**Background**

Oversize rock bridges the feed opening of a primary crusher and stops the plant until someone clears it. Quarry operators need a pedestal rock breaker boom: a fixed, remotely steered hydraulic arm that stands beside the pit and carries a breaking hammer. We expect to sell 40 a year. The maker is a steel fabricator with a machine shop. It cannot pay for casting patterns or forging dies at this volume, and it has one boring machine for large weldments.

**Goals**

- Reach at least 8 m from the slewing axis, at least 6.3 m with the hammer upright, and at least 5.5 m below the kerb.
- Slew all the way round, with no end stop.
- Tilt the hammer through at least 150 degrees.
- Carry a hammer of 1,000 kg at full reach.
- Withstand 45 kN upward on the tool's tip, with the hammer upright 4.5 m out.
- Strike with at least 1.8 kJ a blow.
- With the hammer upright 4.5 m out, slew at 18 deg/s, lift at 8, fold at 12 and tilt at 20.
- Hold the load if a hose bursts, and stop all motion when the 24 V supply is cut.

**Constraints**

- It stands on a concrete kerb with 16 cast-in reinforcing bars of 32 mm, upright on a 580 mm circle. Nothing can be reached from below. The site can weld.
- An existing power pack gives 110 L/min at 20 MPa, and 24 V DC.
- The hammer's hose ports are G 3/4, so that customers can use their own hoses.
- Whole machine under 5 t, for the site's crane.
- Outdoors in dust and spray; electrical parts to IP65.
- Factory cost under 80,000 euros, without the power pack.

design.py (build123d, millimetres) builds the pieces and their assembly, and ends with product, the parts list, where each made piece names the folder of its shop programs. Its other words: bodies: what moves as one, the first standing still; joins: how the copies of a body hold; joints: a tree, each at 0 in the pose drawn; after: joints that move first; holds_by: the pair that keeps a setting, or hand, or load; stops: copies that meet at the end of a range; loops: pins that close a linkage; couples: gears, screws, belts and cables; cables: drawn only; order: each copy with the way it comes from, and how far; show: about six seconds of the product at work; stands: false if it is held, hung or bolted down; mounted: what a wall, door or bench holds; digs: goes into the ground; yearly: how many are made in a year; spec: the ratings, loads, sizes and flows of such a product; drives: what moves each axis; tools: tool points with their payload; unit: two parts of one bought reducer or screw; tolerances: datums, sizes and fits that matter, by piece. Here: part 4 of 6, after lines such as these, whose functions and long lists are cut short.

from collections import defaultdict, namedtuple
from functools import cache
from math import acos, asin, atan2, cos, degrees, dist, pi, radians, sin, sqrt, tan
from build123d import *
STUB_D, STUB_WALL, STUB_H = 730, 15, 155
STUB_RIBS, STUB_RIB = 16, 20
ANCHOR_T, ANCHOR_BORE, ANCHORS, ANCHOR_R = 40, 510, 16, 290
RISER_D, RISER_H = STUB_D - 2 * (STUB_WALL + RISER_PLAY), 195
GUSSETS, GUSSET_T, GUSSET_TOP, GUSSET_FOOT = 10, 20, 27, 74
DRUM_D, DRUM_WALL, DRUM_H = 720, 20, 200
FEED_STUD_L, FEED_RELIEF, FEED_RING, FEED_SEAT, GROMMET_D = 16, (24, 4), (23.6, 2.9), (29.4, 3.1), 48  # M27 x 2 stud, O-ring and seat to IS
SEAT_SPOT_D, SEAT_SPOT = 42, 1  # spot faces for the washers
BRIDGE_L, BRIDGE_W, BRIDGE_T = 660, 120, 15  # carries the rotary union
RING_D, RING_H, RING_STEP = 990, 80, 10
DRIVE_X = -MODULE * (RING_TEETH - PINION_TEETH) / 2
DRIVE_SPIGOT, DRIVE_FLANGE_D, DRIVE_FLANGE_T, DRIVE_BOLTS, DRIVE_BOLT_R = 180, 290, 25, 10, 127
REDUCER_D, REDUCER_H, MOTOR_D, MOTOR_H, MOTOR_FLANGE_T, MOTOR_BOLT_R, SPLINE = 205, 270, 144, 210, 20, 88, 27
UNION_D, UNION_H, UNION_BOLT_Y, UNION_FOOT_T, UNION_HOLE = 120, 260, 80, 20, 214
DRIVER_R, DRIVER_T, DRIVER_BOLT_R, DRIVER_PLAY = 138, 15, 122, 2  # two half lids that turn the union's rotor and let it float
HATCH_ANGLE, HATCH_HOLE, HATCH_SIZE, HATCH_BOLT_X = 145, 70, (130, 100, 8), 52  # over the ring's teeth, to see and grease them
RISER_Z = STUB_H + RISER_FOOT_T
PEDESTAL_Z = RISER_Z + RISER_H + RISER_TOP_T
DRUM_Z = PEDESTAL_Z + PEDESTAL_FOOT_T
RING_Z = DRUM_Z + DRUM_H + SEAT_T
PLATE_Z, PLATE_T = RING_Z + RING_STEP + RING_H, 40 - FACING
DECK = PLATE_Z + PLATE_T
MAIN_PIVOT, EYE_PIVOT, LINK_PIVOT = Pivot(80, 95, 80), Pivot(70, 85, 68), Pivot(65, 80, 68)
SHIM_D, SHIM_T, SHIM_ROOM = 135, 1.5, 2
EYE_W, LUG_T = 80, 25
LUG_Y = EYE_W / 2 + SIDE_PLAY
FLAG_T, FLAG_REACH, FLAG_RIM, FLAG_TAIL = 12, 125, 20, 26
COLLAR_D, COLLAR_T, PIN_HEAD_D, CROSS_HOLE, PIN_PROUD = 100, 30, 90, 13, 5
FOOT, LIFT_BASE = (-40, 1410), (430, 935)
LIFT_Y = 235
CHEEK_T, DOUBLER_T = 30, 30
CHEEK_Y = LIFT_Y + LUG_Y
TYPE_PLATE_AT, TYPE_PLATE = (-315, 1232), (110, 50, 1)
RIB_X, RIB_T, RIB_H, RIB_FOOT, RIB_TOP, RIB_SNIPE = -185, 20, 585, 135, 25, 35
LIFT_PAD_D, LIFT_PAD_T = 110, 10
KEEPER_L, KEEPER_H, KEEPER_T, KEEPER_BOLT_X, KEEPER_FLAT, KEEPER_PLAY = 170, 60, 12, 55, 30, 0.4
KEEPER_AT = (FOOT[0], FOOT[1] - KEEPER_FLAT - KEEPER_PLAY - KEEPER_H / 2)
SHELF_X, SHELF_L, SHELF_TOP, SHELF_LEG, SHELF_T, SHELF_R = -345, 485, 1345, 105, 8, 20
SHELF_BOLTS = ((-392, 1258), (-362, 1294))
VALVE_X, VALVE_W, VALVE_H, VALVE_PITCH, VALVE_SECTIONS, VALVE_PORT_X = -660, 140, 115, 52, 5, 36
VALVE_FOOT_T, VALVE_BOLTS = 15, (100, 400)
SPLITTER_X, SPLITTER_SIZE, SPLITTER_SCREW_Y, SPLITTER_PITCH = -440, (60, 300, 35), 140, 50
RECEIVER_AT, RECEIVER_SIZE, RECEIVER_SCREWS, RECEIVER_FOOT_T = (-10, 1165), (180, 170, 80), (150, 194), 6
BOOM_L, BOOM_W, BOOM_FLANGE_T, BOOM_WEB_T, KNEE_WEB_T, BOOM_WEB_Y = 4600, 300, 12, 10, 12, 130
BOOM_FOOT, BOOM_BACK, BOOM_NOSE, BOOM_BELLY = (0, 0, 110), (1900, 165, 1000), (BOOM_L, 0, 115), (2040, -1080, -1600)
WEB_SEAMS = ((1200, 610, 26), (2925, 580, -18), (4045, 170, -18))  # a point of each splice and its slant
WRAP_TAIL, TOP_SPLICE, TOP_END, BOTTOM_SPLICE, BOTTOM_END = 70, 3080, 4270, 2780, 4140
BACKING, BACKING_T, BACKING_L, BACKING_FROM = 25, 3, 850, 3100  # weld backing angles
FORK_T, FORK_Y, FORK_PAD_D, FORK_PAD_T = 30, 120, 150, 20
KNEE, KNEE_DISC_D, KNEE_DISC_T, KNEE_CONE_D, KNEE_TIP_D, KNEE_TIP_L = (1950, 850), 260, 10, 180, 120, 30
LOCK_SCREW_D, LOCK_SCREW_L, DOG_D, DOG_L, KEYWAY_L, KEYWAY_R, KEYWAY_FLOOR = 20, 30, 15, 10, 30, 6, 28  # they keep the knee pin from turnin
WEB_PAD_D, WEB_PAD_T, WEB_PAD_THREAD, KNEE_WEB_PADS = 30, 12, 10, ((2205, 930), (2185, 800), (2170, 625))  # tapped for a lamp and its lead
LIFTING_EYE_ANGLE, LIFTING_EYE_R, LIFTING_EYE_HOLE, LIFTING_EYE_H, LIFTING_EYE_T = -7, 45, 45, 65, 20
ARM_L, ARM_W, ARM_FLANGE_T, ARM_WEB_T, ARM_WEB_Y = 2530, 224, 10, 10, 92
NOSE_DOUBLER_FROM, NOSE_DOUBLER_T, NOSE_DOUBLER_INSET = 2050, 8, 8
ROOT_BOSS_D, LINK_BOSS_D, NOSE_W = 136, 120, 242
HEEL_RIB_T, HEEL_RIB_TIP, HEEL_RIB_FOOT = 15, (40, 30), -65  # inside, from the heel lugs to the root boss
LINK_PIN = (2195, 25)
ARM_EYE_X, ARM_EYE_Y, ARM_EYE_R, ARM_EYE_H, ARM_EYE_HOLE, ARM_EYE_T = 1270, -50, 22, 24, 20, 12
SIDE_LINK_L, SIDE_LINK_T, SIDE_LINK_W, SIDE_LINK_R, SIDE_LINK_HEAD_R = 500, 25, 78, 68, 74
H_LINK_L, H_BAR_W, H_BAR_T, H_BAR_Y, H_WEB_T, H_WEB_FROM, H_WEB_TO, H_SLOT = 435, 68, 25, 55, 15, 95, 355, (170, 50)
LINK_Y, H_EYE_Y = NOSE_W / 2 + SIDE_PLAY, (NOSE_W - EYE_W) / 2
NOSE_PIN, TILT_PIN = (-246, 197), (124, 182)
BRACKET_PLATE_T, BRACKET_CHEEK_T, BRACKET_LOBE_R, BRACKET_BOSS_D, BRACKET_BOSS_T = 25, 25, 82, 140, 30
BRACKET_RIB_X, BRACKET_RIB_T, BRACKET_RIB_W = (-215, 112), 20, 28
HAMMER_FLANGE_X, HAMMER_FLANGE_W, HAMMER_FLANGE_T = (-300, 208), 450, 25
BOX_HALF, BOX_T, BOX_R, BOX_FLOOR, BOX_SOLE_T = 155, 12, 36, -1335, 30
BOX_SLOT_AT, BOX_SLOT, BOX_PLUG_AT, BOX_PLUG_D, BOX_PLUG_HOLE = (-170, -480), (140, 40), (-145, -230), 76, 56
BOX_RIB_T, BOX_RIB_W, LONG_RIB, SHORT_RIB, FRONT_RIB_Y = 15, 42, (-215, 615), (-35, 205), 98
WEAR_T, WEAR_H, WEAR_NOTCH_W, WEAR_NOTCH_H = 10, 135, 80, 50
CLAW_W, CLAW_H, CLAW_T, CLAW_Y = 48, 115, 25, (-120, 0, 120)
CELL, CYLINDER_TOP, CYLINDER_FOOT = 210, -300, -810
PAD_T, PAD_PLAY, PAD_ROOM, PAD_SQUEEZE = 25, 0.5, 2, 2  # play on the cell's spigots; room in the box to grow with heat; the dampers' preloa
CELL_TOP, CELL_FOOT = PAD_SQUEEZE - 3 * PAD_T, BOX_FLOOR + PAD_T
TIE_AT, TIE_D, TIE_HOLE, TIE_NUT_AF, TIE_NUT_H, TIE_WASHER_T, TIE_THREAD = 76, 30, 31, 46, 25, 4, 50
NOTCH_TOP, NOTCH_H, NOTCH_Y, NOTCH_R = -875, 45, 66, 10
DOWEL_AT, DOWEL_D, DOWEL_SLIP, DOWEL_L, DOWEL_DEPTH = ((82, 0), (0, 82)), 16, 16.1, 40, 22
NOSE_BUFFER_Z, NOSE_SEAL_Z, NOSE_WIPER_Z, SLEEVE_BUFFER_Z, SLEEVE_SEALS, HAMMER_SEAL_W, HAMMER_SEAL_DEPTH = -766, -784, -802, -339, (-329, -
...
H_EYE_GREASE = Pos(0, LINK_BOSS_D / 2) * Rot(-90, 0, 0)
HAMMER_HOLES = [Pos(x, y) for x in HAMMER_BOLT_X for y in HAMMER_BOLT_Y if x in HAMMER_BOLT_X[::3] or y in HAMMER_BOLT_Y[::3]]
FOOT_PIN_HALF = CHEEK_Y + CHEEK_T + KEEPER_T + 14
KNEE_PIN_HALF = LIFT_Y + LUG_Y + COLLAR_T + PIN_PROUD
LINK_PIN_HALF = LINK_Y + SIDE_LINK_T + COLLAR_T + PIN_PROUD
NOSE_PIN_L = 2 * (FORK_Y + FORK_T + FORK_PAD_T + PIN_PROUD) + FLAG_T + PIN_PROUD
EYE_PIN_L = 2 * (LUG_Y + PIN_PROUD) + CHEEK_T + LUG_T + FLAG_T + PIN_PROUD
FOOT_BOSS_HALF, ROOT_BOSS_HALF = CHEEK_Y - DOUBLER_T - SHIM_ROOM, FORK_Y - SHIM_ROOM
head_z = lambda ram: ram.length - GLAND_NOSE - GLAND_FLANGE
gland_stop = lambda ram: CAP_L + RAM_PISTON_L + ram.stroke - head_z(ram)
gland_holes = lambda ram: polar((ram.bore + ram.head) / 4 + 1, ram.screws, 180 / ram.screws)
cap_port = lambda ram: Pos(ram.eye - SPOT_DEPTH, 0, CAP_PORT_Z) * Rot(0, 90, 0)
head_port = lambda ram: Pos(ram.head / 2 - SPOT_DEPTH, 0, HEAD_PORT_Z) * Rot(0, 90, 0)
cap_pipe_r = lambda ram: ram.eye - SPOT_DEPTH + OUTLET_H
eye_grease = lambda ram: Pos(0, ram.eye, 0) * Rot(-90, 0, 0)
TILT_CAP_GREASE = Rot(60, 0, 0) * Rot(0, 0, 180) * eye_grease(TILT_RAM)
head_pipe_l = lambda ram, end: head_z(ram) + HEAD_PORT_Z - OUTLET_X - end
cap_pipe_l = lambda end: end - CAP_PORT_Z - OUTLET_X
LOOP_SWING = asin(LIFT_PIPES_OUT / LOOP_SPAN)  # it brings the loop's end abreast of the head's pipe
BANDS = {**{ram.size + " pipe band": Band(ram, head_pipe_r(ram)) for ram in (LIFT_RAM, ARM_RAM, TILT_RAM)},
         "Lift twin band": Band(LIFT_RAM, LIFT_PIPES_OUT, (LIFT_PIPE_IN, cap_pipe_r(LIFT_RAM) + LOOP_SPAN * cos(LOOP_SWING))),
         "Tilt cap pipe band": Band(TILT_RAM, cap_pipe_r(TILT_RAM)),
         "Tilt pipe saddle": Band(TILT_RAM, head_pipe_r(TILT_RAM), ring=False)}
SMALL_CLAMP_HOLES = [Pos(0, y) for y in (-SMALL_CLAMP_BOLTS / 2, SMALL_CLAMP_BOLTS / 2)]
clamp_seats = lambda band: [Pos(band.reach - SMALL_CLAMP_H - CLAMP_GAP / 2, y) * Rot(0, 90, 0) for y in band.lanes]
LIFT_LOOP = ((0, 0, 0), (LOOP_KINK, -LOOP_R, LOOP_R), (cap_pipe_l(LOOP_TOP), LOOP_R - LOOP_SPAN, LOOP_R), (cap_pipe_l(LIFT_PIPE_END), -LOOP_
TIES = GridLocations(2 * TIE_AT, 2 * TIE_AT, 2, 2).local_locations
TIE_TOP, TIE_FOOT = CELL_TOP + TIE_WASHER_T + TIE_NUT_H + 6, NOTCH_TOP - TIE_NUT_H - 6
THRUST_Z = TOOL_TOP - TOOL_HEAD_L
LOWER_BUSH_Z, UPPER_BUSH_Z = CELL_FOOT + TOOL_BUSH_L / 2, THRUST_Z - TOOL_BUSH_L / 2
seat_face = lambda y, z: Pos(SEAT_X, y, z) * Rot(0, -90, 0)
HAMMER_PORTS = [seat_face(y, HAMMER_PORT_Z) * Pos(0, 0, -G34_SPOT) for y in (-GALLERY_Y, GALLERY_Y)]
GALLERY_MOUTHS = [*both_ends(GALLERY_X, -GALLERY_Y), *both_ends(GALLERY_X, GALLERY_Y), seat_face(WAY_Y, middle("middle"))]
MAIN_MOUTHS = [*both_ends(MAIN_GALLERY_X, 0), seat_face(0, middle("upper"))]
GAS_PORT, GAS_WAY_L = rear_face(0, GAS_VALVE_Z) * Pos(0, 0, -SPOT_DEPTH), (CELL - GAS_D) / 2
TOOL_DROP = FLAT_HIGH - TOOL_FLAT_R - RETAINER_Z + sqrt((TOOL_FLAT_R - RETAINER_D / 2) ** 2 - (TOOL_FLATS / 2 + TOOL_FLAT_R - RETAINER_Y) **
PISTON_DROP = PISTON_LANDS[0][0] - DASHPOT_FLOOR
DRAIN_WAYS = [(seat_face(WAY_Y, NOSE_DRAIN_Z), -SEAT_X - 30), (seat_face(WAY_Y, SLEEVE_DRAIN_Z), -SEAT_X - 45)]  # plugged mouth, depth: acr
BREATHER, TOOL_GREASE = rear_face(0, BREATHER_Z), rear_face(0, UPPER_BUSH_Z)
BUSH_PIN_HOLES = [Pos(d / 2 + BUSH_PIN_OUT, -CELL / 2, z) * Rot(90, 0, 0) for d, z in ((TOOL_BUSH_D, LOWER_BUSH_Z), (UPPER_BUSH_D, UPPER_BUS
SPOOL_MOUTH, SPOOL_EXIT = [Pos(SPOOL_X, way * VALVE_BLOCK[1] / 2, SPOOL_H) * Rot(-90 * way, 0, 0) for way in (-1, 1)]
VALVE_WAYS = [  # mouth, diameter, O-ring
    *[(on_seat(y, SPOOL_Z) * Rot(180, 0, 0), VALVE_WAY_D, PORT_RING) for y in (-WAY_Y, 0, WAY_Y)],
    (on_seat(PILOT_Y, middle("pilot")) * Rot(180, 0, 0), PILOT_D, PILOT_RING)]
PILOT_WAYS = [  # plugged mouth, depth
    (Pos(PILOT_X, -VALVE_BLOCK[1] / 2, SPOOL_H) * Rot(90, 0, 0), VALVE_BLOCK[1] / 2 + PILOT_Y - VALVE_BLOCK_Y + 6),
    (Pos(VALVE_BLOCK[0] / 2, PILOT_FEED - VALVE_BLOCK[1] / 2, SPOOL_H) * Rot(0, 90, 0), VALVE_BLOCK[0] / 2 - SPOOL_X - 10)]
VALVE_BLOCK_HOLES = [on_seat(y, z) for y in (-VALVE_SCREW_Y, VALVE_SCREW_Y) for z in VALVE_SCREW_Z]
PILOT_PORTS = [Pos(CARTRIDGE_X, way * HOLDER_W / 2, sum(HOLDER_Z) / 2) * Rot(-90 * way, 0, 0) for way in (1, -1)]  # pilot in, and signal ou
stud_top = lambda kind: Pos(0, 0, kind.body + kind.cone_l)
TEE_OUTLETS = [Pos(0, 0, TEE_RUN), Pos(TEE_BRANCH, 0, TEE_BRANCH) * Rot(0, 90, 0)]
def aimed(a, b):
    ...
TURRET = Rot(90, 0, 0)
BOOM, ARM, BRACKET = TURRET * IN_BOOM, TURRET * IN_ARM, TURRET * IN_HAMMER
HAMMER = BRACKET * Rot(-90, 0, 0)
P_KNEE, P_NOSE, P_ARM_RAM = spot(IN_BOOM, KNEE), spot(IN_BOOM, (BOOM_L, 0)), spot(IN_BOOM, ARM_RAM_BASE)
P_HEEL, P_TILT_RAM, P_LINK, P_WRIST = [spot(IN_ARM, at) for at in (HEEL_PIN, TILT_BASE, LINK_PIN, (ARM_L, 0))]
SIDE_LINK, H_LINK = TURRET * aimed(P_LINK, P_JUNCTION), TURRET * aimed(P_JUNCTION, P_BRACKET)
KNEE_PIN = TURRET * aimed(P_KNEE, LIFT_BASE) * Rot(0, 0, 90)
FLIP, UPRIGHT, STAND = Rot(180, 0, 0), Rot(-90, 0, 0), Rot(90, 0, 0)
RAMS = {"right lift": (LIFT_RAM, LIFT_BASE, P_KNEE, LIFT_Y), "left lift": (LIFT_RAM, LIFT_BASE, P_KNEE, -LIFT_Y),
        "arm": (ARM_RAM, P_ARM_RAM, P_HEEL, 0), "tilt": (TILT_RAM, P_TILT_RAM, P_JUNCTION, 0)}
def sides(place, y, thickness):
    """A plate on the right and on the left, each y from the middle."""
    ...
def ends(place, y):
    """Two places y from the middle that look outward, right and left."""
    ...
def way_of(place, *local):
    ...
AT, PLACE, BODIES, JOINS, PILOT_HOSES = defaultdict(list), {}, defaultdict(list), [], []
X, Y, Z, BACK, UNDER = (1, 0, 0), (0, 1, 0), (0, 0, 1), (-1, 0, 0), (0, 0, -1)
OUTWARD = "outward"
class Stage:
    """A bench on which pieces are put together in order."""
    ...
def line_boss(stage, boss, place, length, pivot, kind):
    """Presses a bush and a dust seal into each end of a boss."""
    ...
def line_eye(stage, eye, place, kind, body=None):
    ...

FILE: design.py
def flag_pin(stage, place, body, pin_name="Eye pin", length=EYE_PIN_L):
    """A pin with its welded flag, which one bolt holds to the lug; place lies on the lug's face."""
    made = Stage(f"{pin_name.lower()} {len(AT[pin_name]) + 1}", body)
    shaft = made.put(pin_name, place)
    made.put(pin_name + " flag", place, Z, 30, weld=[shaft])
    made.put("Pin grease nipple", place * Pos(0, 0, FLAG_T + PIN_PROUD), Z, 20)
    stage.fit(made, way_of(place, *Z), length + 10)
    stage.put("Flag bolt, thread lock", place * Pos(FLAG_REACH, 0, FLAG_T), Z, 45, body)


def cross_bolt(stage, place, across, name, body):
    """A bolt along the x of place through a collar and its pin."""
    stage.put(name, place * Rot(0, 90, 0) * Pos(0, 0, across / 2), Z, across + 30, body)
    stage.put("Lock nut M12", place * Rot(0, -90, 0) * Pos(0, 0, across / 2), Z, 30, body)


def on_washers(stage, name, d, places, lift=15):
    """Lays a thick washer at each place, from outside its bolt circle, and gives the places on top of them."""
    stage.put(name, places, [(0, 0, lift), (150, 0, 0)])
    return [at * Pos(0, 0, WASHER[d][2]) for at in places]


def on_pipe(place, circles, end):
    """The frame at a pipe's start (0) or end (1), z pointing out of the pipe and x to its right."""
    edge = chain(circles)[-end]
    at, way = edge @ end, (edge % end) * (1 if end else -1)
    return place * aimed(tuple(at), tuple(at + way)) * Rot(0, 90, 0) * Rot(0, 0, -90)


def hose_end(stage, kind, cone, heading=None, body=None, way=Z):
    """Screws the nut of a hose end onto a cone; with a heading it is a 90 degree end that looks that way."""
    place = cone if heading is None else Location(Plane(cone.position, x_dir=heading, z_dir=way_of(cone, *Z)))
    return stage.put(kind.end + (" end" if heading is None else " elbow"), place, way, 25, body)[0]


def couple(stage, kind, port, heading=None, body=None, way=Z):
    """Screws an adapter into a port, and a hose end onto it."""
    stage.put(kind.stud, port, way, 25, body)
    return hose_end(stage, kind, port * stud_top(kind), heading, body, way)


def build_ram(name, cap_side, head_side, cap_end_z, head_end_z):
    """The gland goes on the rod over a fitting cone, then the piston, and the rod into the barrel.
    Gives the cylinder, the hose ends of its cap side and rod side, and the end of its grease line."""
    ram, base, tip, y = RAMS[name]
    kind, size, barrel_body, rod_body = ram.name, ram.size, name + " barrel", name + " rod"
    frame = TURRET * aimed(base, tip) * Pos(0, 0, y) * Rot(0, 90, 0)
    bottom, top = frame * Rot(0, 0, cap_side), frame * Pos(0, 0, head_z(ram)) * Rot(0, 0, head_side)
    eye, piston = frame * Pos(0, 0, dist(base, tip)), frame * Pos(0, 0, CAP_L + dist(base, tip) - ram.closed)

    whole = Stage(name + " cylinder", barrel_body)
    barrel = whole.put(kind + " barrel", frame * Pos(0, 0, CAP_L - CAP_SPIGOT))
    station = lambda side, z: frame * Rot(0, 0, side) * Pos(0, 0, z)
    low = head_end_z + BAND_BACK
    bands = {LIFT_RAM: [("Lift twin band", station(-90, low) * (FLIP if y < 0 else Location()))], ARM_RAM: [("Arm pipe band", station(head_side, low))],
             TILT_RAM: [("Tilt pipe saddle", station(head_side, low)), ("Tilt cap pipe band", station(cap_side, cap_end_z - BAND_BACK))]}[ram]
    for band, at in bands:
        whole.put(band, at, way_of(frame, *UNDER), low, weld=[barrel])
    bands.append((size + " pipe band", top * Pos(0, 0, -HEAD_BAND_BACK)))
    whole.put(*bands[-1], Z, HEAD_BAND_BACK, weld=[barrel])
    cap = whole.put(size + " cap", bottom, UNDER, 30, weld=[barrel])
    whole.put(size + " head", top, Z, 80, weld=[barrel])
    line_eye(whole, cap, frame * Rot(0, 90, 0), "Eye")

    inner = Stage(name + " rod", rod_body)
    rod = inner.put(kind + " rod", piston * Pos(0, 0, RAM_PISTON_L - ROD_SOCKET))
    rod_eye = inner.put(size + " rod eye", eye * Rot(0, 180, 0), UNDER, 30, weld=[rod])
    line_eye(inner, rod_eye, eye * Rot(0, 90, 0), "Link" if ram is TILT_RAM else "Eye")
    if ram is TILT_RAM:
        inner.put("Grease nipple", eye * eye_grease(ram), Z, 20)
        grease = couple(whole, CONE_6L, bottom * TILT_CAP_GREASE)
    else:
        grease = couple(inner, CONE_6L, eye * eye_grease(ram))
    guide = Stage(name + " gland", barrel_body)
    gland = guide.put(size + " gland", top)
    guide.put(size + " guide bush", top * Pos(0, 0, GUIDE_Z), UNDER, GUIDE_L - gland_stop(ram), press=[gland])
    guide.put(size + " buffer ring", top * Pos(0, 0, GLAND_BUFFER_Z + BUFFER_W) * FLIP, UNDER, 70)
    guide.put(size + " rod seal", top * Pos(0, 0, GLAND_SEAL_Z + RAM_SEAL_W) * FLIP, UNDER, 70)
    guide.put(size + " wiper", top * Pos(0, 0, GLAND_FLANGE + GLAND_NOSE - WIPER_W), Z, 20, press=[gland])
    guide.wind(size + " back-up ring", top * Pos(0, 0, GLAND_RING_Z + CORD_GROOVE[0] / 2))
    guide.put(size + " O-ring", top * Pos(0, 0, GLAND_RING_Z), UNDER, 30 - gland_stop(ram))
    inner.fit(guide, way_of(frame, *UNDER), ram.length)
    sealed = Stage(name + " piston", rod_body)
    sealed.put(size + " piston", piston)
    sealed.put(size + " piston seal", piston * Pos(0, 0, PISTON_SEALS[0] + RAM_SEAL_W) * FLIP, Z, 70)  # back to back, one for each way
    sealed.put(size + " piston seal", piston * Pos(0, 0, PISTON_SEALS[1]), Z, 70)
    sealed.wind(size + " wear ring", [piston * Pos(0, 0, z + 0.15) for z in WEAR_RINGS])
    sealed.put("Arm piston O-ring" if ram is ARM_RAM else "Piston O-ring", piston * Pos(0, 0, SOCKET_RING_Z), Z, 60)
    inner.fit(sealed, way_of(frame, *UNDER), 60)
    inner.put("Piston bolt, thread lock", piston * Pos(0, 0, PISTON_BOLT_SEAT) * FLIP, Z, PISTON_BOLT_L + 50)
    whole.fit(inner, way_of(frame, *Z), ram.length)
    whole.put("Gland screw, thread lock", [top * at * Pos(0, 0, GLAND_FLANGE) for at in gland_holes(ram)], [(0, 0, 55), (80, 0, 0)])

    # only the lift cylinders' cap sides open early, to spare the base; their rod sides hold against a push on the tool's tip
    holders = ("Lift counterbalance valve" if ram is LIFT_RAM else "Counterbalance valve", "Counterbalance valve")
    cap_valve, head_valve = [whole.put(holder, at, Z, 25)
                             for holder, at in zip(holders, (bottom * cap_port(ram) * Rot(0, 0, 180), top * head_port(ram)))]
    banjos = [whole.put("Banjo hose end", [PLACE[valve[0]] * at for at in PILOT_PORTS], Z, 15) for valve in (cap_valve, head_valve)]
    PILOT_HOSES.append((name, frame, cap_side, head_side, max(cap_end_z, head_end_z), *banjos))
    seats = [at * seat for band, at in bands for seat in clamp_seats(BANDS[band])]
    whole.put("Small clamp half", seats, Z, 30)
    socket = lambda valve: PLACE[valve[0]] * Pos(OUTLET_X, 0, OUTLET_H) * Rot(0, 90, 0)
    head_pipe = whole.put(kind + " head pipe", socket(head_valve), Z, head_pipe_l(ram, head_end_z) + 10, crimp=[head_valve])
    head_end = socket(head_valve) * Pos(0, 0, head_pipe_l(ram, head_end_z))
    if ram is LIFT_RAM:
        loop = bottom * Pos(cap_pipe_r(ram), 0, CAP_PORT_Z + OUTLET_X) * Rot(0, 0, 90 + degrees(-LOOP_SWING if y > 0 else LOOP_SWING)) * Rot(0, -90, 0)
        cap_pipe = whole.put("Lift loop pipe", loop, [(LOOP_TOP - CAP_PORT_Z, 0, 0), (0, -20, 60 if y < 0 else -60)], crimp=[cap_valve])
        cap_end = on_pipe(loop, LIFT_LOOP, 1)
    else:
        cap_pipe = whole.put(kind + " cap pipe", socket(cap_valve), Z, cap_pipe_l(cap_end_z) + 10, crimp=[cap_valve])
        cap_end = socket(cap_valve) * Pos(0, 0, cap_pipe_l(cap_end_z))
    covers = [seat * Pos(0, 0, 2 * SMALL_CLAMP_H + CLAMP_GAP) for seat in seats]
    for at, pipe in zip(covers, (head_pipe, head_pipe if ram is ARM_RAM else cap_pipe, head_pipe)):
        whole.put("Small clamp half", at * FLIP, UNDER, 30, clamp=[pipe])
    whole.put("Small clamp bolt, thread lock", [at * hole for at in covers for hole in SMALL_CLAMP_HOLES], Z, 50)
    turned = lambda end, angle: Location(Plane(end.position, x_dir=way_of(frame * Rot(0, 0, angle), *X), z_dir=way_of(end, *Z)))
    if ram is TILT_RAM:
        elbows = [turned(cap_end, -90 - TILT_ELBOW_SPLAY), turned(head_end, -90 + TILT_ELBOW_SPLAY)]
        return whole, whole.put("Small hose elbow", elbows, Z, 25, crimp=[cap_pipe + head_pipe]), grease
    if ram is ARM_RAM:
        hose_ends = whole.put("Small hose elbow", turned(cap_end, 90), Z, 25, crimp=[cap_pipe]) + whole.put("Small hose end", head_end, Z, 25, crimp=[head_pipe])
        return whole, hose_ends, grease
    return whole, whole.put("Small hose end", [cap_end, head_end], Z, 25, crimp=[cap_pipe + head_pipe]), grease


def grease_block(stage, place, plate):
    """A block with a nipple at the back and a hose end at the front."""
    stage.put("Grease block", place, Z, 40, weld=[plate])
    back, front = [place * Pos(0, 0, GREASE_BLOCK / 2) * Rot(0, turn, 0) * Pos(0, 0, GREASE_BLOCK / 2) for turn in (-90, 90)]
    stage.put("Grease nipple", back, Z, 20)
    return couple(stage, CONE_6L, front)


site = Stage("site", "base")

# ---- foundation
stub = site.put("Foundation stub", Location())
anchor_ring = site.put("Anchor ring", Location(), Z, STUB_H + 10, weld=[stub])
site.put("Stub rib", polar((STUB_D + STUB_RIB) / 2, STUB_RIBS), X, 40, weld=[stub])

# ---- riser: foot and flange are slipped over the shell and MAG-welded on both faces; the flange's upper seam is ground flush with the shell's end.
# On site the shell is welded through to the anchor ring from inside, and the foot to the stub from outside.
riser = Stage("riser", "base")
riser_shell = riser.put("Riser shell", Pos(0, 0, ANCHOR_T), weld=[anchor_ring])
riser_foot = riser.put("Riser foot", Pos(0, 0, STUB_H), UNDER, RISER_Z, weld=[riser_shell, stub])
gussets = riser.put("Riser gusset", [at * Pos(0, GUSSET_T / 2, RISER_Z) * STAND for at in polar(RISER_D / 2, GUSSETS)], X, 90, weld=[riser_foot, riser_shell])
riser.put("Riser flange", Pos(0, 0, RISER_Z + RISER_H), Z, 40, weld=[riser_shell, gussets])
site.fit(riser, Z, STUB_H)

# ---- pedestal
pedestal = Stage("pedestal", "base")
pedestal_foot = pedestal.put("Pedestal foot", Pos(0, 0, PEDESTAL_Z))
pedestal.put("Union bridge", Pos(0, 0, DRUM_Z), Z, 40, weld=[pedestal_foot])
drum = pedestal.put("Pedestal drum", Pos(0, 0, DRUM_Z), Z, 40, weld=[pedestal_foot])
pedestal.put("Pedestal seat", Pos(0, 0, DRUM_Z + DRUM_H), Z, 40, weld=[drum])
site.fit(pedestal, Z, 60)
site.put("Foot bolt, thread lock", on_washers(site, "Foot washer", 24, [at * Pos(0, 0, RISER_Z + RISER_H) * FLIP for at in FOOT_HOLES]), [(0, 0, 115), (150, 0, 0)])
site.put("Foot nut", on_washers(site, "Foot washer", 24, [at * Pos(0, 0, DRUM_Z) for at in FOOT_HOLES], 55), [(0, 0, 45), (150, 0, 0)])
UNION = Pos(0, 0, DRUM_Z + BRIDGE_T)
site.unit([("Rotary union stator", UNION, "base"), ("Rotary union rotor", UNION, "turret")], Z, 260)
site.put("Bolt M12x35, thread lock", [UNION * at * Pos(0, 0, UNION_FOOT_T) for at in UNION_HOLES], Z, 45)
gland = site.put("Cable gland", Pos(0, 0, DRUM_Z) * GLAND_PLACE, Z, 20)
OUTER_RING = Pos(0, 0, RING_Z + RING_STEP)
site.unit([("Slew ring inner", Pos(0, 0, RING_Z), "base"), ("Slew ring outer", OUTER_RING, "turret")], Z, 400)
site.put("Inner ring bolt, thread lock", on_washers(site, "Ring washer", 20, [at * Pos(0, 0, DRUM_Z + DRUM_H + SEAT_SPOT) * FLIP for at in INNER_HOLES]),
         [(0, 0, 125), (150, 0, 0)])
site.put("Grommet", [Pos(0, 0, DRUM_Z) * at for at in INLETS], Z, 30, press=[drum])
for name, at in zip(("pressure", "return", "leak oil"), UNION_INLETS):
    feed = Stage(name + " feed", "base")
    feed.put("Feed pipe", UNION * at)
    feed.put("Feed O-ring", UNION * at * Pos(0, 0, -FEED_SEAT[1] / 2), UNDER, 25)
    site.fit(feed, way_of(at, *Z), FEED_L + 30)
site.put("Grease nipple", [OUTER_RING * at for at in RING_NIPPLES], Z, 20, "turret")

# ---- turret
turret = Stage("turret", "turret")
turret_plate = turret.put("Turret plate", Pos(0, 0, PLATE_Z))
right, left = sides(TURRET, CHEEK_Y, CHEEK_T)
cheeks = turret.put("Turret cheek right", right, Y, 60, weld=[turret_plate]) + turret.put("Turret cheek left", left, Y, 60, weld=[turret_plate])
turret.put("Cheek doubler", sides(TURRET, CHEEK_Y - DOUBLER_T, DOUBLER_T), Y, 280, weld=[cheeks])
turret.put("Cheek rib", [Pos(RIB_X, 0, DECK) * Rot(0, 0, side) * Pos(CHEEK_Y + CHEEK_T, RIB_T / 2) * STAND for side in (-90, 90)], X, 150, weld=[cheeks, turret_plate])
turret_front = turret.put("Turret front", TURRET, X, 580, weld=[turret_plate, cheeks])
lift_lugs = turret.put("Lift lug", sides(TURRET, LIFT_Y - LUG_Y - LUG_T, LUG_T), X, 320, weld=[turret_plate, turret_front])
turret.put("Lift lug pad", sides(TURRET * Pos(*LIFT_BASE), LIFT_Y - LUG_Y - LUG_T - LIFT_PAD_T, LIFT_PAD_T), X, 130, weld=[lift_lugs])
turret.put("Type plate", TURRET * Pos(*TYPE_PLATE_AT, CHEEK_Y + CHEEK_T), Z, 20, glue=[cheeks[:1]])
site.fit(turret, Z, 320)
site.body = "turret"
site.put("Outer ring bolt, thread lock", on_washers(site, "Ring washer", 20, [OUTER_RING * at * FLIP for at in OUTER_HOLES]), Z, 130)
inlets = [couple(site, CONE_25S, at * Pos(0, 0, FEED_L), body="base") for at in AT["Feed pipe"]]
ON_DECK = Pos(0, 0, DECK)
DRIVE = ON_DECK * Pos(DRIVE_X, 0) * Rot(0, 0, 180)
for way in (1, -1):
    site.put("Union driver", ON_DECK * Rot(0, 0, 90 - 90 * way), [(0, 60, 0), (0, 0, 10), (-700 * way, 0, 0)])
site.put("Bolt M12x35, thread lock", [ON_DECK * at * Pos(0, 0, DRIVER_T) for at in DRIVER_HOLES], Z, 45)
site.put("Gear hatch", ON_DECK * HATCH, Z, 20)
site.put("Bolt M12x35, thread lock", [ON_DECK * HATCH * at * Pos(0, 0, HATCH_SIZE[2]) for at in HATCH_HOLES], Z, 45)
site.put("Grease nipple", ON_DECK * HATCH * Pos(0, 0, HATCH_SIZE[2]), Z, 20)
union_out = [couple(site, kind, UNION * at, Z, way=[(0, 0, 16), Vector(0, at.position.Y * 3 or 150, 0), Vector(-700, 0, 0)])
             for at, kind in zip(UNION_OUTLETS[::-1], UNION_CONES[::-1])][::-1]
site.unit([("Slew reducer", DRIVE, "turret"), ("Slew sun shaft", DRIVE, "slew rotor"), ("Slew pinion", DRIVE, "slew pinion")], Z, 900)
site.put("Slew drive bolt, thread lock", [DRIVE * at * Pos(0, 0, DRIVE_FLANGE_T) for at in DRIVE_HOLES], Z, 65)
brake_end = couple(site, CONE_6L, DRIVE * BRAKE_PORT)
site.unit([("Slew motor", DRIVE, "turret"), ("Slew motor rotor", DRIVE, "slew rotor")], Z, 560)
site.put("Slew motor screw, thread lock", [DRIVE * at * Pos(0, 0, REDUCER_H + MOTOR_FLANGE_T) for at in MOTOR_HOLES], Z, 50)
motor_ports = [couple(site, CONE_16S, DRIVE * at, heading) for at, heading in zip(MOTOR_PORTS, (Z, Z, None))]
release_end = couple(site, CONE_6L, DRIVE * RELEASE_PORT)
site.put("Valve shelf", Pos(SHELF_MIDDLE, 0, SHELF_TOP) * Rot(0, 0, 90) * STAND, UNDER, 100)
site.put("Bolt M12x35, thread lock", [at for bolt in SHELF_BOLTS for at in ends(TURRET * Pos(*bolt), SHELF_T - CHEEK_Y)], Z, 45)
VALVES = Pos(VALVE_X, 0, SHELF_TOP)
site.put("Valve bank", VALVES, Z, 40)
site.put("Bolt M12x40", [VALVES * at * Pos(0, 0, VALVE_FOOT_T) for at in VALVE_HOLES], Z, 50)
site.put("Lock nut M12", [VALVES * at * Pos(0, 0, -SHELF_T) * FLIP for at in VALVE_HOLES], Z, 30)
toward = lambda angle: way_of(Rot(0, 0, angle), *X)
valve_ports = [couple(site, kind, VALVES * at, heading)
               for at, kind, heading in zip(VALVE_PORTS[:-2], VALVE_CONES, (toward(-ELBOW_SPLAY), X, None, X, *[None] * 6))]
lift_ports = []  # a tee on each port of the lift section feeds both cylinders
for at, branch, top, side in zip(VALVE_PORTS[-2:], (90, 0), (ELBOW_SPLAY, -ELBOW_SPLAY), (X, None)):
    site.put(CONE_16S.stud, VALVES * at, Z, 25)
    tee = VALVES * at * stud_top(CONE_16S) * Rot(0, 0, branch)
    site.put("Swivel tee", tee, Z, 25)
    lift_ports.append([hose_end(site, CONE_16S, tee * outlet, heading) for outlet, heading in zip(TEE_OUTLETS, (toward(top), side))])
SPLITTER = Pos(SPLITTER_X, 0, SHELF_TOP)
site.put("Splitter box", SPLITTER, Z, 40)
site.put("Receiver screw, thread lock", [SPLITTER * at * Pos(0, 0, RECEIVER_FOOT_T) for at in SPLITTER_HOLES], Z, 30)
RECEIVER = TURRET * Pos(*RECEIVER_AT, -CHEEK_Y - CHEEK_T) * Rot(0, 180, 0)
site.put("Radio receiver", RECEIVER, Z, 40)
site.put("Receiver screw, thread lock", [RECEIVER * at * Pos(0, 0, RECEIVER_FOOT_T) for at in GridLocations(*RECEIVER_SCREWS, 2, 2).local_locations], Z, 30)

# ---- boom: it is built on its back, so that the plates under its lugs are welded to the top flange; the bottom closes the box
boom = Stage("boom", "boom")
top_rear = boom.put("Boom top rear", BOOM)
top_front = boom.put("Boom top front", BOOM, X, 60, weld=[top_rear])
rear_diaphragm = boom.put("Boom rear diaphragm", BOOM * REAR_DIAPHRAGM[0], Y, 60, weld=[top_rear])
cross_ribs = boom.put("Boom lug rib", [BOOM * at for at in BOOM_LUG_RIBS], Y, 60, weld=[top_rear])
front_diaphragm = boom.put("Boom front diaphragm", BOOM * FRONT_DIAPHRAGM[0], Y, 60, weld=[top_rear])
knee_webs = boom.put("Boom knee web", sides(BOOM, BOOM_WEB_Y, KNEE_WEB_T), OUTWARD, 40, weld=[top_rear, rear_diaphragm, front_diaphragm, cross_ribs[:1], cross_ribs[1:]])
rear_webs = boom.put("Boom rear web", sides(BOOM, BOOM_WEB_Y, BOOM_WEB_T), OUTWARD, 40, weld=[top_rear, knee_webs])
front_webs = boom.put("Boom front web", sides(BOOM, BOOM_WEB_Y, BOOM_WEB_T), OUTWARD, 40, weld=[top_front, knee_webs])
forks = boom.put("Boom fork", sides(BOOM, FORK_Y, FORK_T), OUTWARD, 50, weld=[top_front, front_webs])
FROM_BELLY = way_of(BOOM * front_bottom(0), *Y)
throat = boom.put("Boom throat plate", BOOM, FROM_BELLY, 320, weld=[top_front, forks])
for edge in (front_top, front_bottom):
    inside = BOOM * edge(BACKING_FROM + BACKING_L / 2) * Pos(0, -BOOM_FLANGE_T)
    corners = [inside * Pos(0, 0, BOOM_WEB_Y) * Rot(0, 90, 0) * FLIP, inside * Pos(0, 0, -BOOM_WEB_Y) * Rot(0, -90, 0) * FLIP]
    boom.put("Backing angle", corners, FROM_BELLY, 480, weld=[front_webs])
foot_boss = boom.put("Boom foot boss", BOOM, Z, 520, weld=[rear_webs])
boom.put("Knee tube", BOOM * Pos(*KNEE, -KNEE_BOSS_Y), Z, 320, weld=[knee_webs])
bottom_rear = boom.put("Boom bottom rear", BOOM, (0, -1, 0), 80, weld=[rear_webs, knee_webs])
boom.put("Boom bottom front", BOOM, FROM_BELLY, 60, weld=[bottom_rear, front_webs, forks, throat])
boom.put("Boom foot wrapper", BOOM, way_of(BOOM * Rot(0, 0, WEB_SEAMS[0][2]), *BACK), 220, weld=[top_rear, bottom_rear, rear_webs])
knee_bosses = boom.put("Knee boss", ends(KNEE_PIN, KNEE_BOSS_Y), Z, 60, weld=[knee_webs])
boom.put("Web pad", [ends(BOOM * Pos(*at), KNEE_BOSS_Y)[0] for at in KNEE_WEB_PADS], Z, 20, weld=[knee_webs[:1]])
right, left = sides(BOOM * NOSE_FLAG, FORK_Y + FORK_T, FORK_PAD_T)
boom.put("Fork pad", right, OUTWARD, 40, weld=[forks[:1]])
boom.put("Fork flag pad", left, OUTWARD, 40, weld=[forks[1:]])

boom.put("Boom lug", sides(BOOM, LUG_Y, LUG_T), Y, 200, weld=[top_rear])
boom.put("Lifting eye", BOOM * on_arc(BOOM_BACK, LIFTING_EYE_ANGLE) * Pos(0, 0, -LIFTING_EYE_T / 2), Y, 40, weld=[top_rear])
station = lambda place, y: BOOM * place * Pos(0, 0, y) * UPRIGHT
clamp_places = []
for place in (rear_top(POST_REAR), KNEE_STATION, *map(front_top, POSTS_FRONT)):
    lanes = (POST_Y, 0, -POST_Y) if place.position.X < KNEE[0] else (POST_Y, -POST_Y)
    boom.put("Pipe post", [station(place, y) for y in lanes], Z, 40, weld=[top_rear if place.position.X < TOP_SPLICE else top_front])
    clamp_places += [station(place, y) * Pos(0, 0, POST_H) for y in lanes]
end_posts = [station(front_top(END_POST) * Pos(0, -BOOM_FLANGE_T), y) for y in (POST_Y, -POST_Y)]
boom.put("End post", end_posts, Z, 40, weld=[forks])
clamp_places += [at * Pos(0, 0, END_POST_H) for at in end_posts]
line_boss(boom, foot_boss, BOOM, 2 * FOOT_BOSS_HALF, MAIN_PIVOT, "Main")
boom_grease = [grease_block(boom, station(on_arc(BOOM_BACK, BOOM_GREASE_ANGLE), way * BOOM_GREASE_Y) * Rot(0, 0, -90 * way), top_rear) for way in (1, -1)]
cylinder, arm_ram_ends, arm_ram_grease = build_ram("arm", 180, 90 - ARM_PIPE_ANGLE, *ARM_PIPE_ENDS)
boom.fit(cylinder, way_of(TURRET * aimed(P_ARM_RAM, P_HEEL), *Y), 300)
flag_pin(boom, ends(BOOM * ARM_RAM_FLAG, LUG_Y + LUG_T)[1], "boom")
boom.put("Twin clamp half", clamp_places, Z, 30)
PIPE_PATHS = {"Boom pipe": BOOM_PIPE, "Long boom pipe": LONG_BOOM_PIPE, "Boom middle pipe": MIDDLE_PIPE, "Long middle pipe": LONG_MIDDLE_PIPE}
lay = lambda name, y: boom.put(name, BOOM * Pos(0, 0, y), [(0, 35, 0), (0, 0, y)] if abs(y) > CLAMP_PITCH else Y, 90)[0]
pipe_end = lambda pipe, end: on_pipe(PLACE[pipe], PIPE_PATHS[pipe.rpartition("-")[0]], end)
boom_pipes = [lay(name, way * (POST_Y + k * CLAMP_PITCH / 2)) for way in (1, -1)
              for name, k in (("Boom pipe", 1), ("Long boom pipe", -1))]  # right hammer, right tilt, left hammer, left tilt
middle_pipes = [lay("Boom middle pipe", CLAMP_PITCH / 2), lay("Long middle pipe", -CLAMP_PITCH / 2)]
for at in clamp_places:
    lane = [pipe for pipe in boom_pipes + middle_pipes if abs(PLACE[pipe].position.Y - at.position.Y) < CLAMP_PITCH]
    boom.put("Twin clamp half", at * Pos(0, 0, 2 * CLAMP_H + CLAMP_GAP) * FLIP, UNDER, 30, clamp=[lane])
boom.put("Clamp bolt, thread lock", [at * Pos(0, 0, 2 * CLAMP_H + CLAMP_GAP) for at in clamp_places], Z, 65)
pipe_in = boom.put("Hose elbow", [pipe_end(pipe, 0) for pipe in boom_pipes + middle_pipes], Z, 25, crimp=[boom_pipes + middle_pipes])
pipe_out = boom.put("Hose end", [pipe_end(pipe, 1) for pipe in boom_pipes], Z, 25, crimp=[boom_pipes])
middle_out = boom.put("Hose end", [pipe_end(pipe, 1) for pipe in middle_pipes], Z, 25, crimp=[middle_pipes])
site.fit(boom, Z, 400)
site.put("Shim", ends(BOOM, CHEEK_Y - DOUBLER_T - SHIM_T), Vector(0, 0, 1), 260)
site.put("Foot pin", TURRET * Pos(*FOOT), Z, 2 * FOOT_PIN_HALF + 10)
site.put("Pin grease nipple", ends(TURRET * Pos(*FOOT), FOOT_PIN_HALF), Z, 20)
KEEPER = TURRET * Pos(*KEEPER_AT, CHEEK_Y + CHEEK_T)
site.put("Keeper plate", KEEPER, (0, -1, 0), 30)
site.put("Flag bolt, thread lock", [KEEPER * at * Pos(0, 0, KEEPER_T) for at in KEEPER_HOLES], Z, 45)

# ---- lift cylinders
lift_ends, lift_grease = [], []
for side, way in (("right", 1), ("left", -1)):
    cylinder, hose_ends, grease_end = build_ram(side + " lift", -90 + way * 90, -90 + way * LIFT_PIPE_ANGLE, LIFT_PIPE_END, LIFT_PIPE_END)
    lift_ends.append(hose_ends)
    lift_grease.append(grease_end)
    site.fit(cylinder, way_of(TURRET * aimed(LIFT_BASE, P_KNEE), 0, -1, 0), 900)
for face in ends(TURRET * LIFT_FLAG, CHEEK_Y + CHEEK_T):
    flag_pin(site, face, "turret", "Lift pin")
site.put("Knee pin", KNEE_PIN, Z, 2 * KNEE_PIN_HALF + 10, "boom")
site.put("Knee lock screw, thread lock", [PLACE[boss] * LOCK_SCREW * Pos(0, 0, KEYWAY_FLOOR + LOCK_SCREW_L - KNEE_TIP_D / 2) for boss in knee_bosses], Z, 45, "boom")
for face in ends(KNEE_PIN, LIFT_Y + LUG_Y):
    site.put("Knee collar", face, Z, 45, "boom")
    cross_bolt(site, face * Pos(0, 0, COLLAR_T / 2), COLLAR_D, "Collar bolt", "boom")

# ---- arm: it too is built on its back
arm = Stage("arm", "arm")
arm_roof = arm.put("Arm top", ARM)
heel = arm.put("Arm heel plate", ARM, BACK, 60, weld=[arm_roof])
heel_ribs = arm.put("Heel rib", sides(ARM, LUG_Y + (LUG_T - HEEL_RIB_T) / 2, HEEL_RIB_T), OUTWARD, 80, weld=[heel])
cross_ribs = arm.put("Tilt lug rib", [ARM * at for at in TILT_LUG_RIBS], Y, 60, weld=[arm_roof])
arm_diaphragm = arm.put("Arm diaphragm", ARM * ARM_BULKHEAD[0], Y, 60, weld=[arm_roof])
arm_webs = arm.put("Arm web", sides(ARM, ARM_WEB_Y, ARM_WEB_T), OUTWARD, 40, weld=[arm_roof, heel, arm_diaphragm, cross_ribs[:1], cross_ribs[1:]])
doublers = arm.put("Arm nose doubler", sides(ARM, ARM_SIDE, NOSE_DOUBLER_T), OUTWARD, 40, weld=[arm_webs])
root_boss = arm.put("Arm root boss", ARM, Z, 260, weld=[arm_webs, heel_ribs])
link_bosses = arm.put("Link boss", [ARM * Pos(*LINK_PIN), ARM * Pos(ARM_L, 0)], Z, 260)
JOINS += [[boss, doubler, "weld"] for boss in link_bosses for doubler in doublers]
arm_floor = arm.put("Arm bottom", ARM, way_of(ARM * Rot(0, 0, 25), 0, -1, 0), 200, weld=[arm_webs, heel])
arm.put("Arm nose wrapper", ARM, way_of(ARM * Rot(0, 0, -5), *X), 180, weld=[arm_webs, arm_floor, arm_roof])
arm.put("Heel lug", sides(ARM, LUG_Y, LUG_T), BACK, 300, weld=[heel])
arm.put("Tilt lug", sides(ARM, LUG_Y, LUG_T), Y, 100, weld=[arm_roof])
clamp_pads = ends(ARM * arm_top(ARM_CLAMP) * Pos(0, -ARM_PIPE_DROP), ARM_SIDE)
valve_pads = ends(ARM * ARM_PIPE_CORNER * Pos(ARM_PIPE_LEG - STOP_VALVE_SOCKET + STOP_VALVE_L / 2, 0), ARM_SIDE)
for pads in (clamp_pads, valve_pads):
    arm.put("Arm pad", pads, Z, 30, weld=[arm_webs])
arm.put("Arm eye", ARM * arm_top(ARM_EYE_X) * Pos(0, 0, ARM_EYE_Y - ARM_EYE_T / 2), Y, 30, weld=[arm_roof])
arm_grease = [grease_block(arm, ARM * arm_top(x) * UPRIGHT * Rot(0, 0, 180), arm_roof) for x in ARM_GREASE_X]
line_boss(arm, root_boss, ARM, 2 * ROOT_BOSS_HALF, MAIN_PIVOT, "Main")
for boss in link_bosses:
    line_boss(arm, [boss], PLACE[boss], NOSE_W, LINK_PIVOT, "Link")
arm.put("Single clamp half", [at * Pos(0, 0, ARM_PAD_T) for at in clamp_pads], Z, 30)
ARM_PIPE_Y = ARM_SIDE + ARM_PAD_T + CLAMP_H + CLAMP_GAP / 2
arm_pipes = arm.put("Arm pipe", [ARM * Pos(0, 0, way * ARM_PIPE_Y) for way in (1, -1)], OUTWARD, 40)
on_top = Pos(0, 0, ARM_PAD_T + 2 * CLAMP_H + CLAMP_GAP)
arm.put("Single clamp half", [at * on_top * FLIP for at in clamp_pads], UNDER, 30, clamp=[arm_pipes])
stop_valves = arm.put("Stop valve", [at * Pos(0, 0, ARM_PAD_T) for at in valve_pads], X, 70, crimp=[arm_pipes])
arm.put("Clamp bolt, thread lock", [at * on_top * hole for at in clamp_pads + valve_pads for hole in PAD_HOLES], Z, 65)
arm_in = arm.put("Hose elbow", [on_pipe(PLACE[pipe], ARM_PIPE, 0) * Rot(0, 0, 180) for pipe in arm_pipes], Z, 25, crimp=[arm_pipes])
site.fit(arm, way_of(ARM, *Y), 400)
site.put("Shim", ends(ARM, FORK_Y - SHIM_T), way_of(BOOM, *X), 700, "boom")
flag_pin(site, ends(BOOM * NOSE_FLAG, FORK_Y + FORK_T + FORK_PAD_T)[1], "boom", "Nose pin", NOSE_PIN_L)
flag_pin(site, ends(ARM * HEEL_FLAG, LUG_Y + LUG_T)[1], "arm")
cylinder, tilt_ram_ends, tilt_ram_grease = build_ram("tilt", 180, 0, *TILT_PIPE_ENDS)
site.fit(cylinder, way_of(ARM, *Y), 250)
flag_pin(site, ends(ARM * TILT_FLAG, LUG_Y + LUG_T)[1], "arm")

# ---- linkage
h_link = Stage("H-link", "H-link")
low_boss = h_link.put("Link boss", H_LINK * Pos(H_LINK_L, 0))
bars = h_link.put("H-link bar", sides(H_LINK, H_BAR_Y, H_BAR_T), BACK, 40, weld=[low_boss])
h_link.put("H-link web", H_LINK * Pos((H_WEB_FROM + H_WEB_TO) / 2, H_BAR_W / 2 - H_WEB_T - 8) * UPRIGHT, Z, 60, weld=[bars])
h_eyes = h_link.put("H-link eye", [H_LINK * Rot(0, turn, 0) * Pos(0, 0, H_EYE_Y) for turn in (0, 180)], way_of(H_LINK, *BACK), 40, weld=[bars])
line_boss(h_link, low_boss, PLACE[low_boss[0]], NOSE_W, LINK_PIVOT, "Link")
for eye in h_eyes:
    line_eye(h_link, [eye], PLACE[eye], "Link")
    h_link.put("Grease nipple", PLACE[eye] * H_EYE_GREASE, Z, 20)
site.fit(h_link, way_of(H_LINK, *Y), 200)
right, left = sides(SIDE_LINK, LINK_Y, SIDE_LINK_T)
LINK_PINS = [SIDE_LINK * Pos(x, 0) * Rot(0, 0, 90) for x in (0, SIDE_LINK_L)]
locked = Stage("left side link", "side links")
link = locked.put("Side link", left)
locked.put("Link collar", [ends(at, LINK_Y + SIDE_LINK_T)[1] for at in LINK_PINS], Z, 40, weld=[link])
site.fit(locked, Y, 60)
pinned = Stage("right side link", "side links")
link = pinned.put("Side link", right)
heads = pinned.put("Link pin head", [at * Pos(0, 0, LINK_Y + SIDE_LINK_T) for at in LINK_PINS], Z, 40, weld=[link])
for name, at, head in zip(("Link pin", "Junction pin"), LINK_PINS, heads):
    pinned.put(name, at, UNDER, 80, weld=[[head]])
pinned.put("Pin grease nipple", LINK_PINS[0] * Pos(0, 0, LINK_PIN_HALF), Z, 20)
site.fit(pinned, way_of(SIDE_LINK, *Z), 2 * LINK_PIN_HALF + 10)
for at in LINK_PINS:
    cross_bolt(site, at * Pos(0, 0, -LINK_Y - SIDE_LINK_T - COLLAR_T / 2), COLLAR_D, "Collar bolt", "side links")

# ---- hammer box
hammer = Stage("hammer", "hammer")
sole = hammer.put("Box sole", HAMMER * Pos(0, 0, BOX_FLOOR - BOX_SOLE_T))
box_right = hammer.put("Box right", HAMMER, Z, 40, weld=[sole])
box_rear = hammer.put("Box rear", BRACKET, UNDER, 60, weld=[sole, box_right])
box_left = hammer.put("Box left", HAMMER, Y, 200, weld=[sole, box_right, box_rear])
halves = box_right + box_left
box_flange = hammer.put("Box flange", HAMMER * Pos(0, 0, -HAMMER_FLANGE_T), Z, 40, weld=[halves, box_rear])
hanging = lambda turn, along: HAMMER * Rot(0, 0, turn) * Pos(BOX_HALF, along - BOX_RIB_T / 2, -HAMMER_FLANGE_T) * UPRIGHT
for name, (x, _) in (("Long rib", LONG_RIB), ("Short rib", SHORT_RIB)):
    hammer.put(name, [hanging(-90, x), hanging(90, -x)], X, 90, weld=[halves, box_flange])
hammer.put("Short rib", [hanging(0, y) for y in (-FRONT_RIB_Y, FRONT_RIB_Y)], X, 70, weld=[halves, box_flange])
ON_SOLE = HAMMER * Pos(0, 0, BOX_FLOOR)
hammer.put("Side wear plate", sides(ON_SOLE * STAND, BOX_HALF, WEAR_T), OUTWARD, 40, weld=[halves, sole])
hammer.put("Front wear plate", ON_SOLE * Pos(BOX_HALF, 0) * Rot(0, 0, 90) * STAND, Z, 40, weld=[halves, sole])
hammer.put("Rock claw", [ON_SOLE * Rot(0, 0, 180) * Pos(BOX_HALF, y + CLAW_T / 2) * STAND for y in CLAW_Y], X, 70, weld=[box_rear, sole])
hammer.put("Foot buffer", ON_SOLE, Z, -BOX_FLOOR + 10)
hammer.put("Foot guide", HAMMER * Pos(0, 0, CELL_FOOT), Z, -BOX_FLOOR)

# ---- hammer cell
cell = Stage("hammer cell", "hammer")
front_head = cell.put("Front head", HAMMER)
cell.put("Thrust ring", HAMMER * Pos(0, 0, THRUST_Z), UNDER, 360)
cell.put("Upper tool bush", HAMMER * Pos(0, 0, UPPER_BUSH_Z) * Rot(0, 0, 90), UNDER, 330, press=[front_head])
cell.put("Tool bush", HAMMER * Pos(0, 0, LOWER_BUSH_Z) * Rot(0, 0, 90), UNDER, 130, press=[front_head])
cell.put("Stop pin", [HAMMER * at * Pos(0, 0, -(CELL + STOP_PIN_L) / 2) for at in BUSH_PIN_HOLES], Z, CELL + 10, press=[front_head])
cell.put("Grease nipple", HAMMER * TOOL_GREASE, Z, 20)
cell.put("Dowel", [HAMMER * Pos(*at, CYLINDER_FOOT - DOWEL_L / 2) for at in DOWEL_AT], Z, 30, press=[front_head])
body = Stage("hammer cylinder", "hammer")
body.put("Hammer cylinder", HAMMER)
body.put("Gallery plug", [HAMMER * at * Pos(0, 0, -1) for at in GALLERY_MOUTHS], Z, 25)
body.put("Main gallery plug", [HAMMER * at * Pos(0, 0, -1) for at in MAIN_MOUTHS], Z, 25)
body.put("Pilot plug", [HAMMER * at * Pos(0, 0, -1) for at, _ in DRAIN_WAYS], Z, 25)
body.put("Hammer buffer ring", HAMMER * Pos(0, 0, NOSE_BUFFER_Z), UNDER, 100)
body.put("Hammer piston seal", HAMMER * Pos(0, 0, NOSE_SEAL_Z), UNDER, 100)
body.put("Hammer wiper", HAMMER * Pos(0, 0, NOSE_WIPER_Z + WIPER_W) * FLIP, Z, 100)  # its lips face the dust
body.put("Hammer piston", HAMMER * Pos(0, 0, -PISTON_DROP), Z, 700, "hammer piston")
sleeve = Stage("seal sleeve", "hammer")
sleeve.put("Seal sleeve", HAMMER)
sleeve.put("Tail buffer ring", HAMMER * Pos(0, 0, SLEEVE_BUFFER_Z + BUFFER_W) * FLIP, Z, 100)
sleeve.put("Hammer tail seal", HAMMER * Pos(0, 0, SLEEVE_SEALS[0] + HAMMER_SEAL_W) * FLIP, Z, 100)  # its lips face the oil
sleeve.put("Hammer tail seal", HAMMER * Pos(0, 0, SLEEVE_SEALS[1]), Z, 100)  # and these the gas
for z, way in zip(SLEEVE_RINGS, (UNDER, Z, Z)):
    sleeve.put("Sleeve O-ring", HAMMER * Pos(0, 0, z), way, 70)
body.fit(sleeve, Z, 130)
valve = Stage("hammer valve", "hammer")
VALVE_SEAT = HAMMER * seat_face(VALVE_BLOCK_Y, VALVE_BLOCK_Z)
valve.put("Hammer valve block", VALVE_SEAT)
valve.put("Hammer spool", VALVE_SEAT * SPOOL_MOUTH * Pos(0, 0, -PLUG_L) * FLIP, UNDER, SPOOL_L + PLUG_L + 10, "hammer spool")
valve.put("Spool plug", [VALVE_SEAT * SPOOL_MOUTH, VALVE_SEAT * SPOOL_EXIT], Z, 25)
valve.put("Pilot plug", [VALVE_SEAT * at * Pos(0, 0, -1) for at, _ in PILOT_WAYS], Z, 25)
for at, _, ring in VALVE_WAYS:
    valve.put("Valve port O-ring" if ring is PORT_RING else "Pilot O-ring", VALVE_SEAT * at * Pos(0, 0, -RING_SEAT_DEPTH / 2), Z, 20)
body.fit(valve, BACK, 40)
body.put("Valve block screw, thread lock", [VALVE_SEAT * at * Pos(0, 0, VALVE_BLOCK[2]) for at in VALVE_BLOCK_HOLES], Z, 110)
cell.fit(body, Z, 220)
cell.put("Back head", HAMMER, Z, 40)
cell.put("Gas valve", HAMMER * GAS_PORT, Z, 25)
ties = [HAMMER * at for at in TIES]
for at in ties:
    cell.put("Tie rod nut, thread lock", at * Pos(0, 0, NOTCH_TOP - TIE_NUT_H) * Rot(0, 0, 30), Vector(1 if at.position.X > HAMMER.position.X else -1, 0, 0), 70)
cell.put("Tie rod", [at * Pos(0, 0, TIE_FOOT) for at in ties], Z, TIE_TOP - TIE_FOOT + 10)
cell.put("Tie rod washer", [at * Pos(0, 0, CELL_TOP) for at in ties], Z, 45)
cell.put("Tie rod nut, thread lock", [at * Pos(0, 0, CELL_TOP + TIE_WASHER_T) for at in ties], Z, 45)
hammer.fit(cell, Z, -BOX_FLOOR)
hammer.put("Top guide", HAMMER * Pos(0, 0, CELL_TOP), Z, 90)
for layer in (1, 2):
    hammer.put("Top damper", HAMMER * Pos(0, 0, CELL_TOP + layer * PAD_T), Z, 70)

hammer.put(CONE_25S.stud, [HAMMER * at for at in HAMMER_PORTS], Z, 180)
adapters = hammer.put(CONE_25S.end + " end", [HAMMER * at * stud_top(CONE_25S) for at in HAMMER_PORTS], Z, 150)
hammer.put("Box plug", ends(BRACKET * Pos(*BOX_PLUG_AT), BOX_HALF), Z, 30, press=[halves])

# ---- bracket
bracket = Stage("bracket", "hammer")
bracket_plate = bracket.put("Bracket plate", HAMMER)
bracket_cheeks = bracket.put("Bracket cheek", sides(BRACKET, LINK_Y, BRACKET_CHEEK_T), Y, 40, weld=[bracket_plate])
BRACKET_PINS = [BRACKET * Pos(*at) for at in (NOSE_PIN, TILT_PIN)]
for at, name, x in zip(BRACKET_PINS, ("Bracket rear rib", "Bracket front rib"), BRACKET_RIB_X):
    right, left = ends(at, LINK_Y + BRACKET_CHEEK_T)
    bracket.put("Bracket boss", right, Z, 40, weld=[bracket_cheeks[:1]])
    bracket.put("Bracket lock boss", left, Z, 40, weld=[bracket_cheeks[1:]])
    ribs = [HAMMER * Pos(x, 0, BRACKET_PLATE_T) * Rot(0, 0, side) * Pos(LINK_Y + BRACKET_CHEEK_T, BRACKET_RIB_T / 2) * STAND for side in (-90, 90)]
    bracket.put(name, ribs, X, 90, weld=[bracket_cheeks, bracket_plate])
hammer.fit(bracket, Z, 40)
hammer.put("Hammer bolt", [HAMMER * at * Pos(0, 0, BRACKET_PLATE_T) for at in HAMMER_HOLES], Z, 100)
for at in HAMMER_HOLES:
    x, y, _ = at.position
    hammer.put("Hammer nut", HAMMER * at * Pos(0, 0, -HAMMER_FLANGE_T) * FLIP, [(0, 0, 45), (0, -y, 0) if abs(y) > BOX_HALF else (x, 0, 0)])
hammer.put("Moil point", HAMMER * Pos(0, 0, -TOOL_DROP), UNDER, 430, "tool")
hammer.put("Tool retainer", [HAMMER * Pos(0, y, RETAINER_Z) * Rot(0, 90, 0) for y in (-RETAINER_Y, RETAINER_Y)], Z, 260)
hammer.put("Stop pin", [HAMMER * Pos(x, STOP_PIN_L / 2, RETAINER_Z) * STAND for x in (-STOP_PIN_X, STOP_PIN_X)], Z, 280, press=[front_head])
site.fit(hammer, UNDER, 200)
for at in BRACKET_PINS:
    site.put("Bracket pin", at, Z, 2 * LINK_PIN_HALF + 10, "hammer")
    site.put("Pin grease nipple", at * Pos(0, 0, LINK_PIN_HALF), Z, 20, "hammer")
    cross_bolt(site, at * Pos(0, 0, -LINK_Y - BRACKET_CHEEK_T - BRACKET_BOSS_T / 2) * Rot(0, 0, 0 if at is BRACKET_PINS[1] else 180), BRACKET_BOSS_D,
               "Bracket pin bolt", "hammer")


# The point of the tool stands on the floor, and the kerb lies so much above it.
TIP = HAMMER * Pos(0, 0, TOOL_TOP - TOOL_L - TOOL_DROP)
KERB = Pos(0, 0, -TIP.position.Z)


def placed(name, shape):
    return [KERB * at * shape for at in AT[name]]


if __name__ == "__main__":
    assembly = Compound(children=[
        *placed("Foundation stub", make_foundation_stub()),  # Foundation stub
        *placed("Anchor ring", make_anchor_ring()),  # Anchor ring
        *placed("Stub rib", make_stub_rib()),  # Stub rib
        *placed("Riser foot", make_riser_foot()),  # Riser foot
        *placed("Riser shell", make_riser_shell()),  # Riser shell
        *placed("Riser gusset", make_riser_gusset()),  # Riser gusset
        *placed("Riser flange", make_riser_flange()),  # Riser flange
        *placed("Pedestal foot", make_pedestal_foot()),  # Pedestal foot
        *placed("Pedestal drum", make_pedestal_drum()),  # Pedestal drum
        *placed("Pedestal seat", make_pedestal_seat()),  # Pedestal seat
        *placed("Union bridge", make_union_bridge()),  # Union bridge
        *placed("Feed pipe", make_feed_pipe()),  # Feed pipe
        *placed("Turret plate", make_turret_plate()),  # Turret plate
        *placed("Turret cheek right", make_turret_cheek_right()),  # Turret cheek right
        *placed("Turret cheek left", make_turret_cheek_left()),  # Turret cheek left
        *placed("Cheek doubler", make_cheek_doubler()),  # Cheek doubler
        *placed("Cheek rib", make_cheek_rib()),  # Cheek rib
        *placed("Turret front", make_turret_front()),  # Turret front
        *placed("Lift lug", make_lift_lug()),  # Lift lug
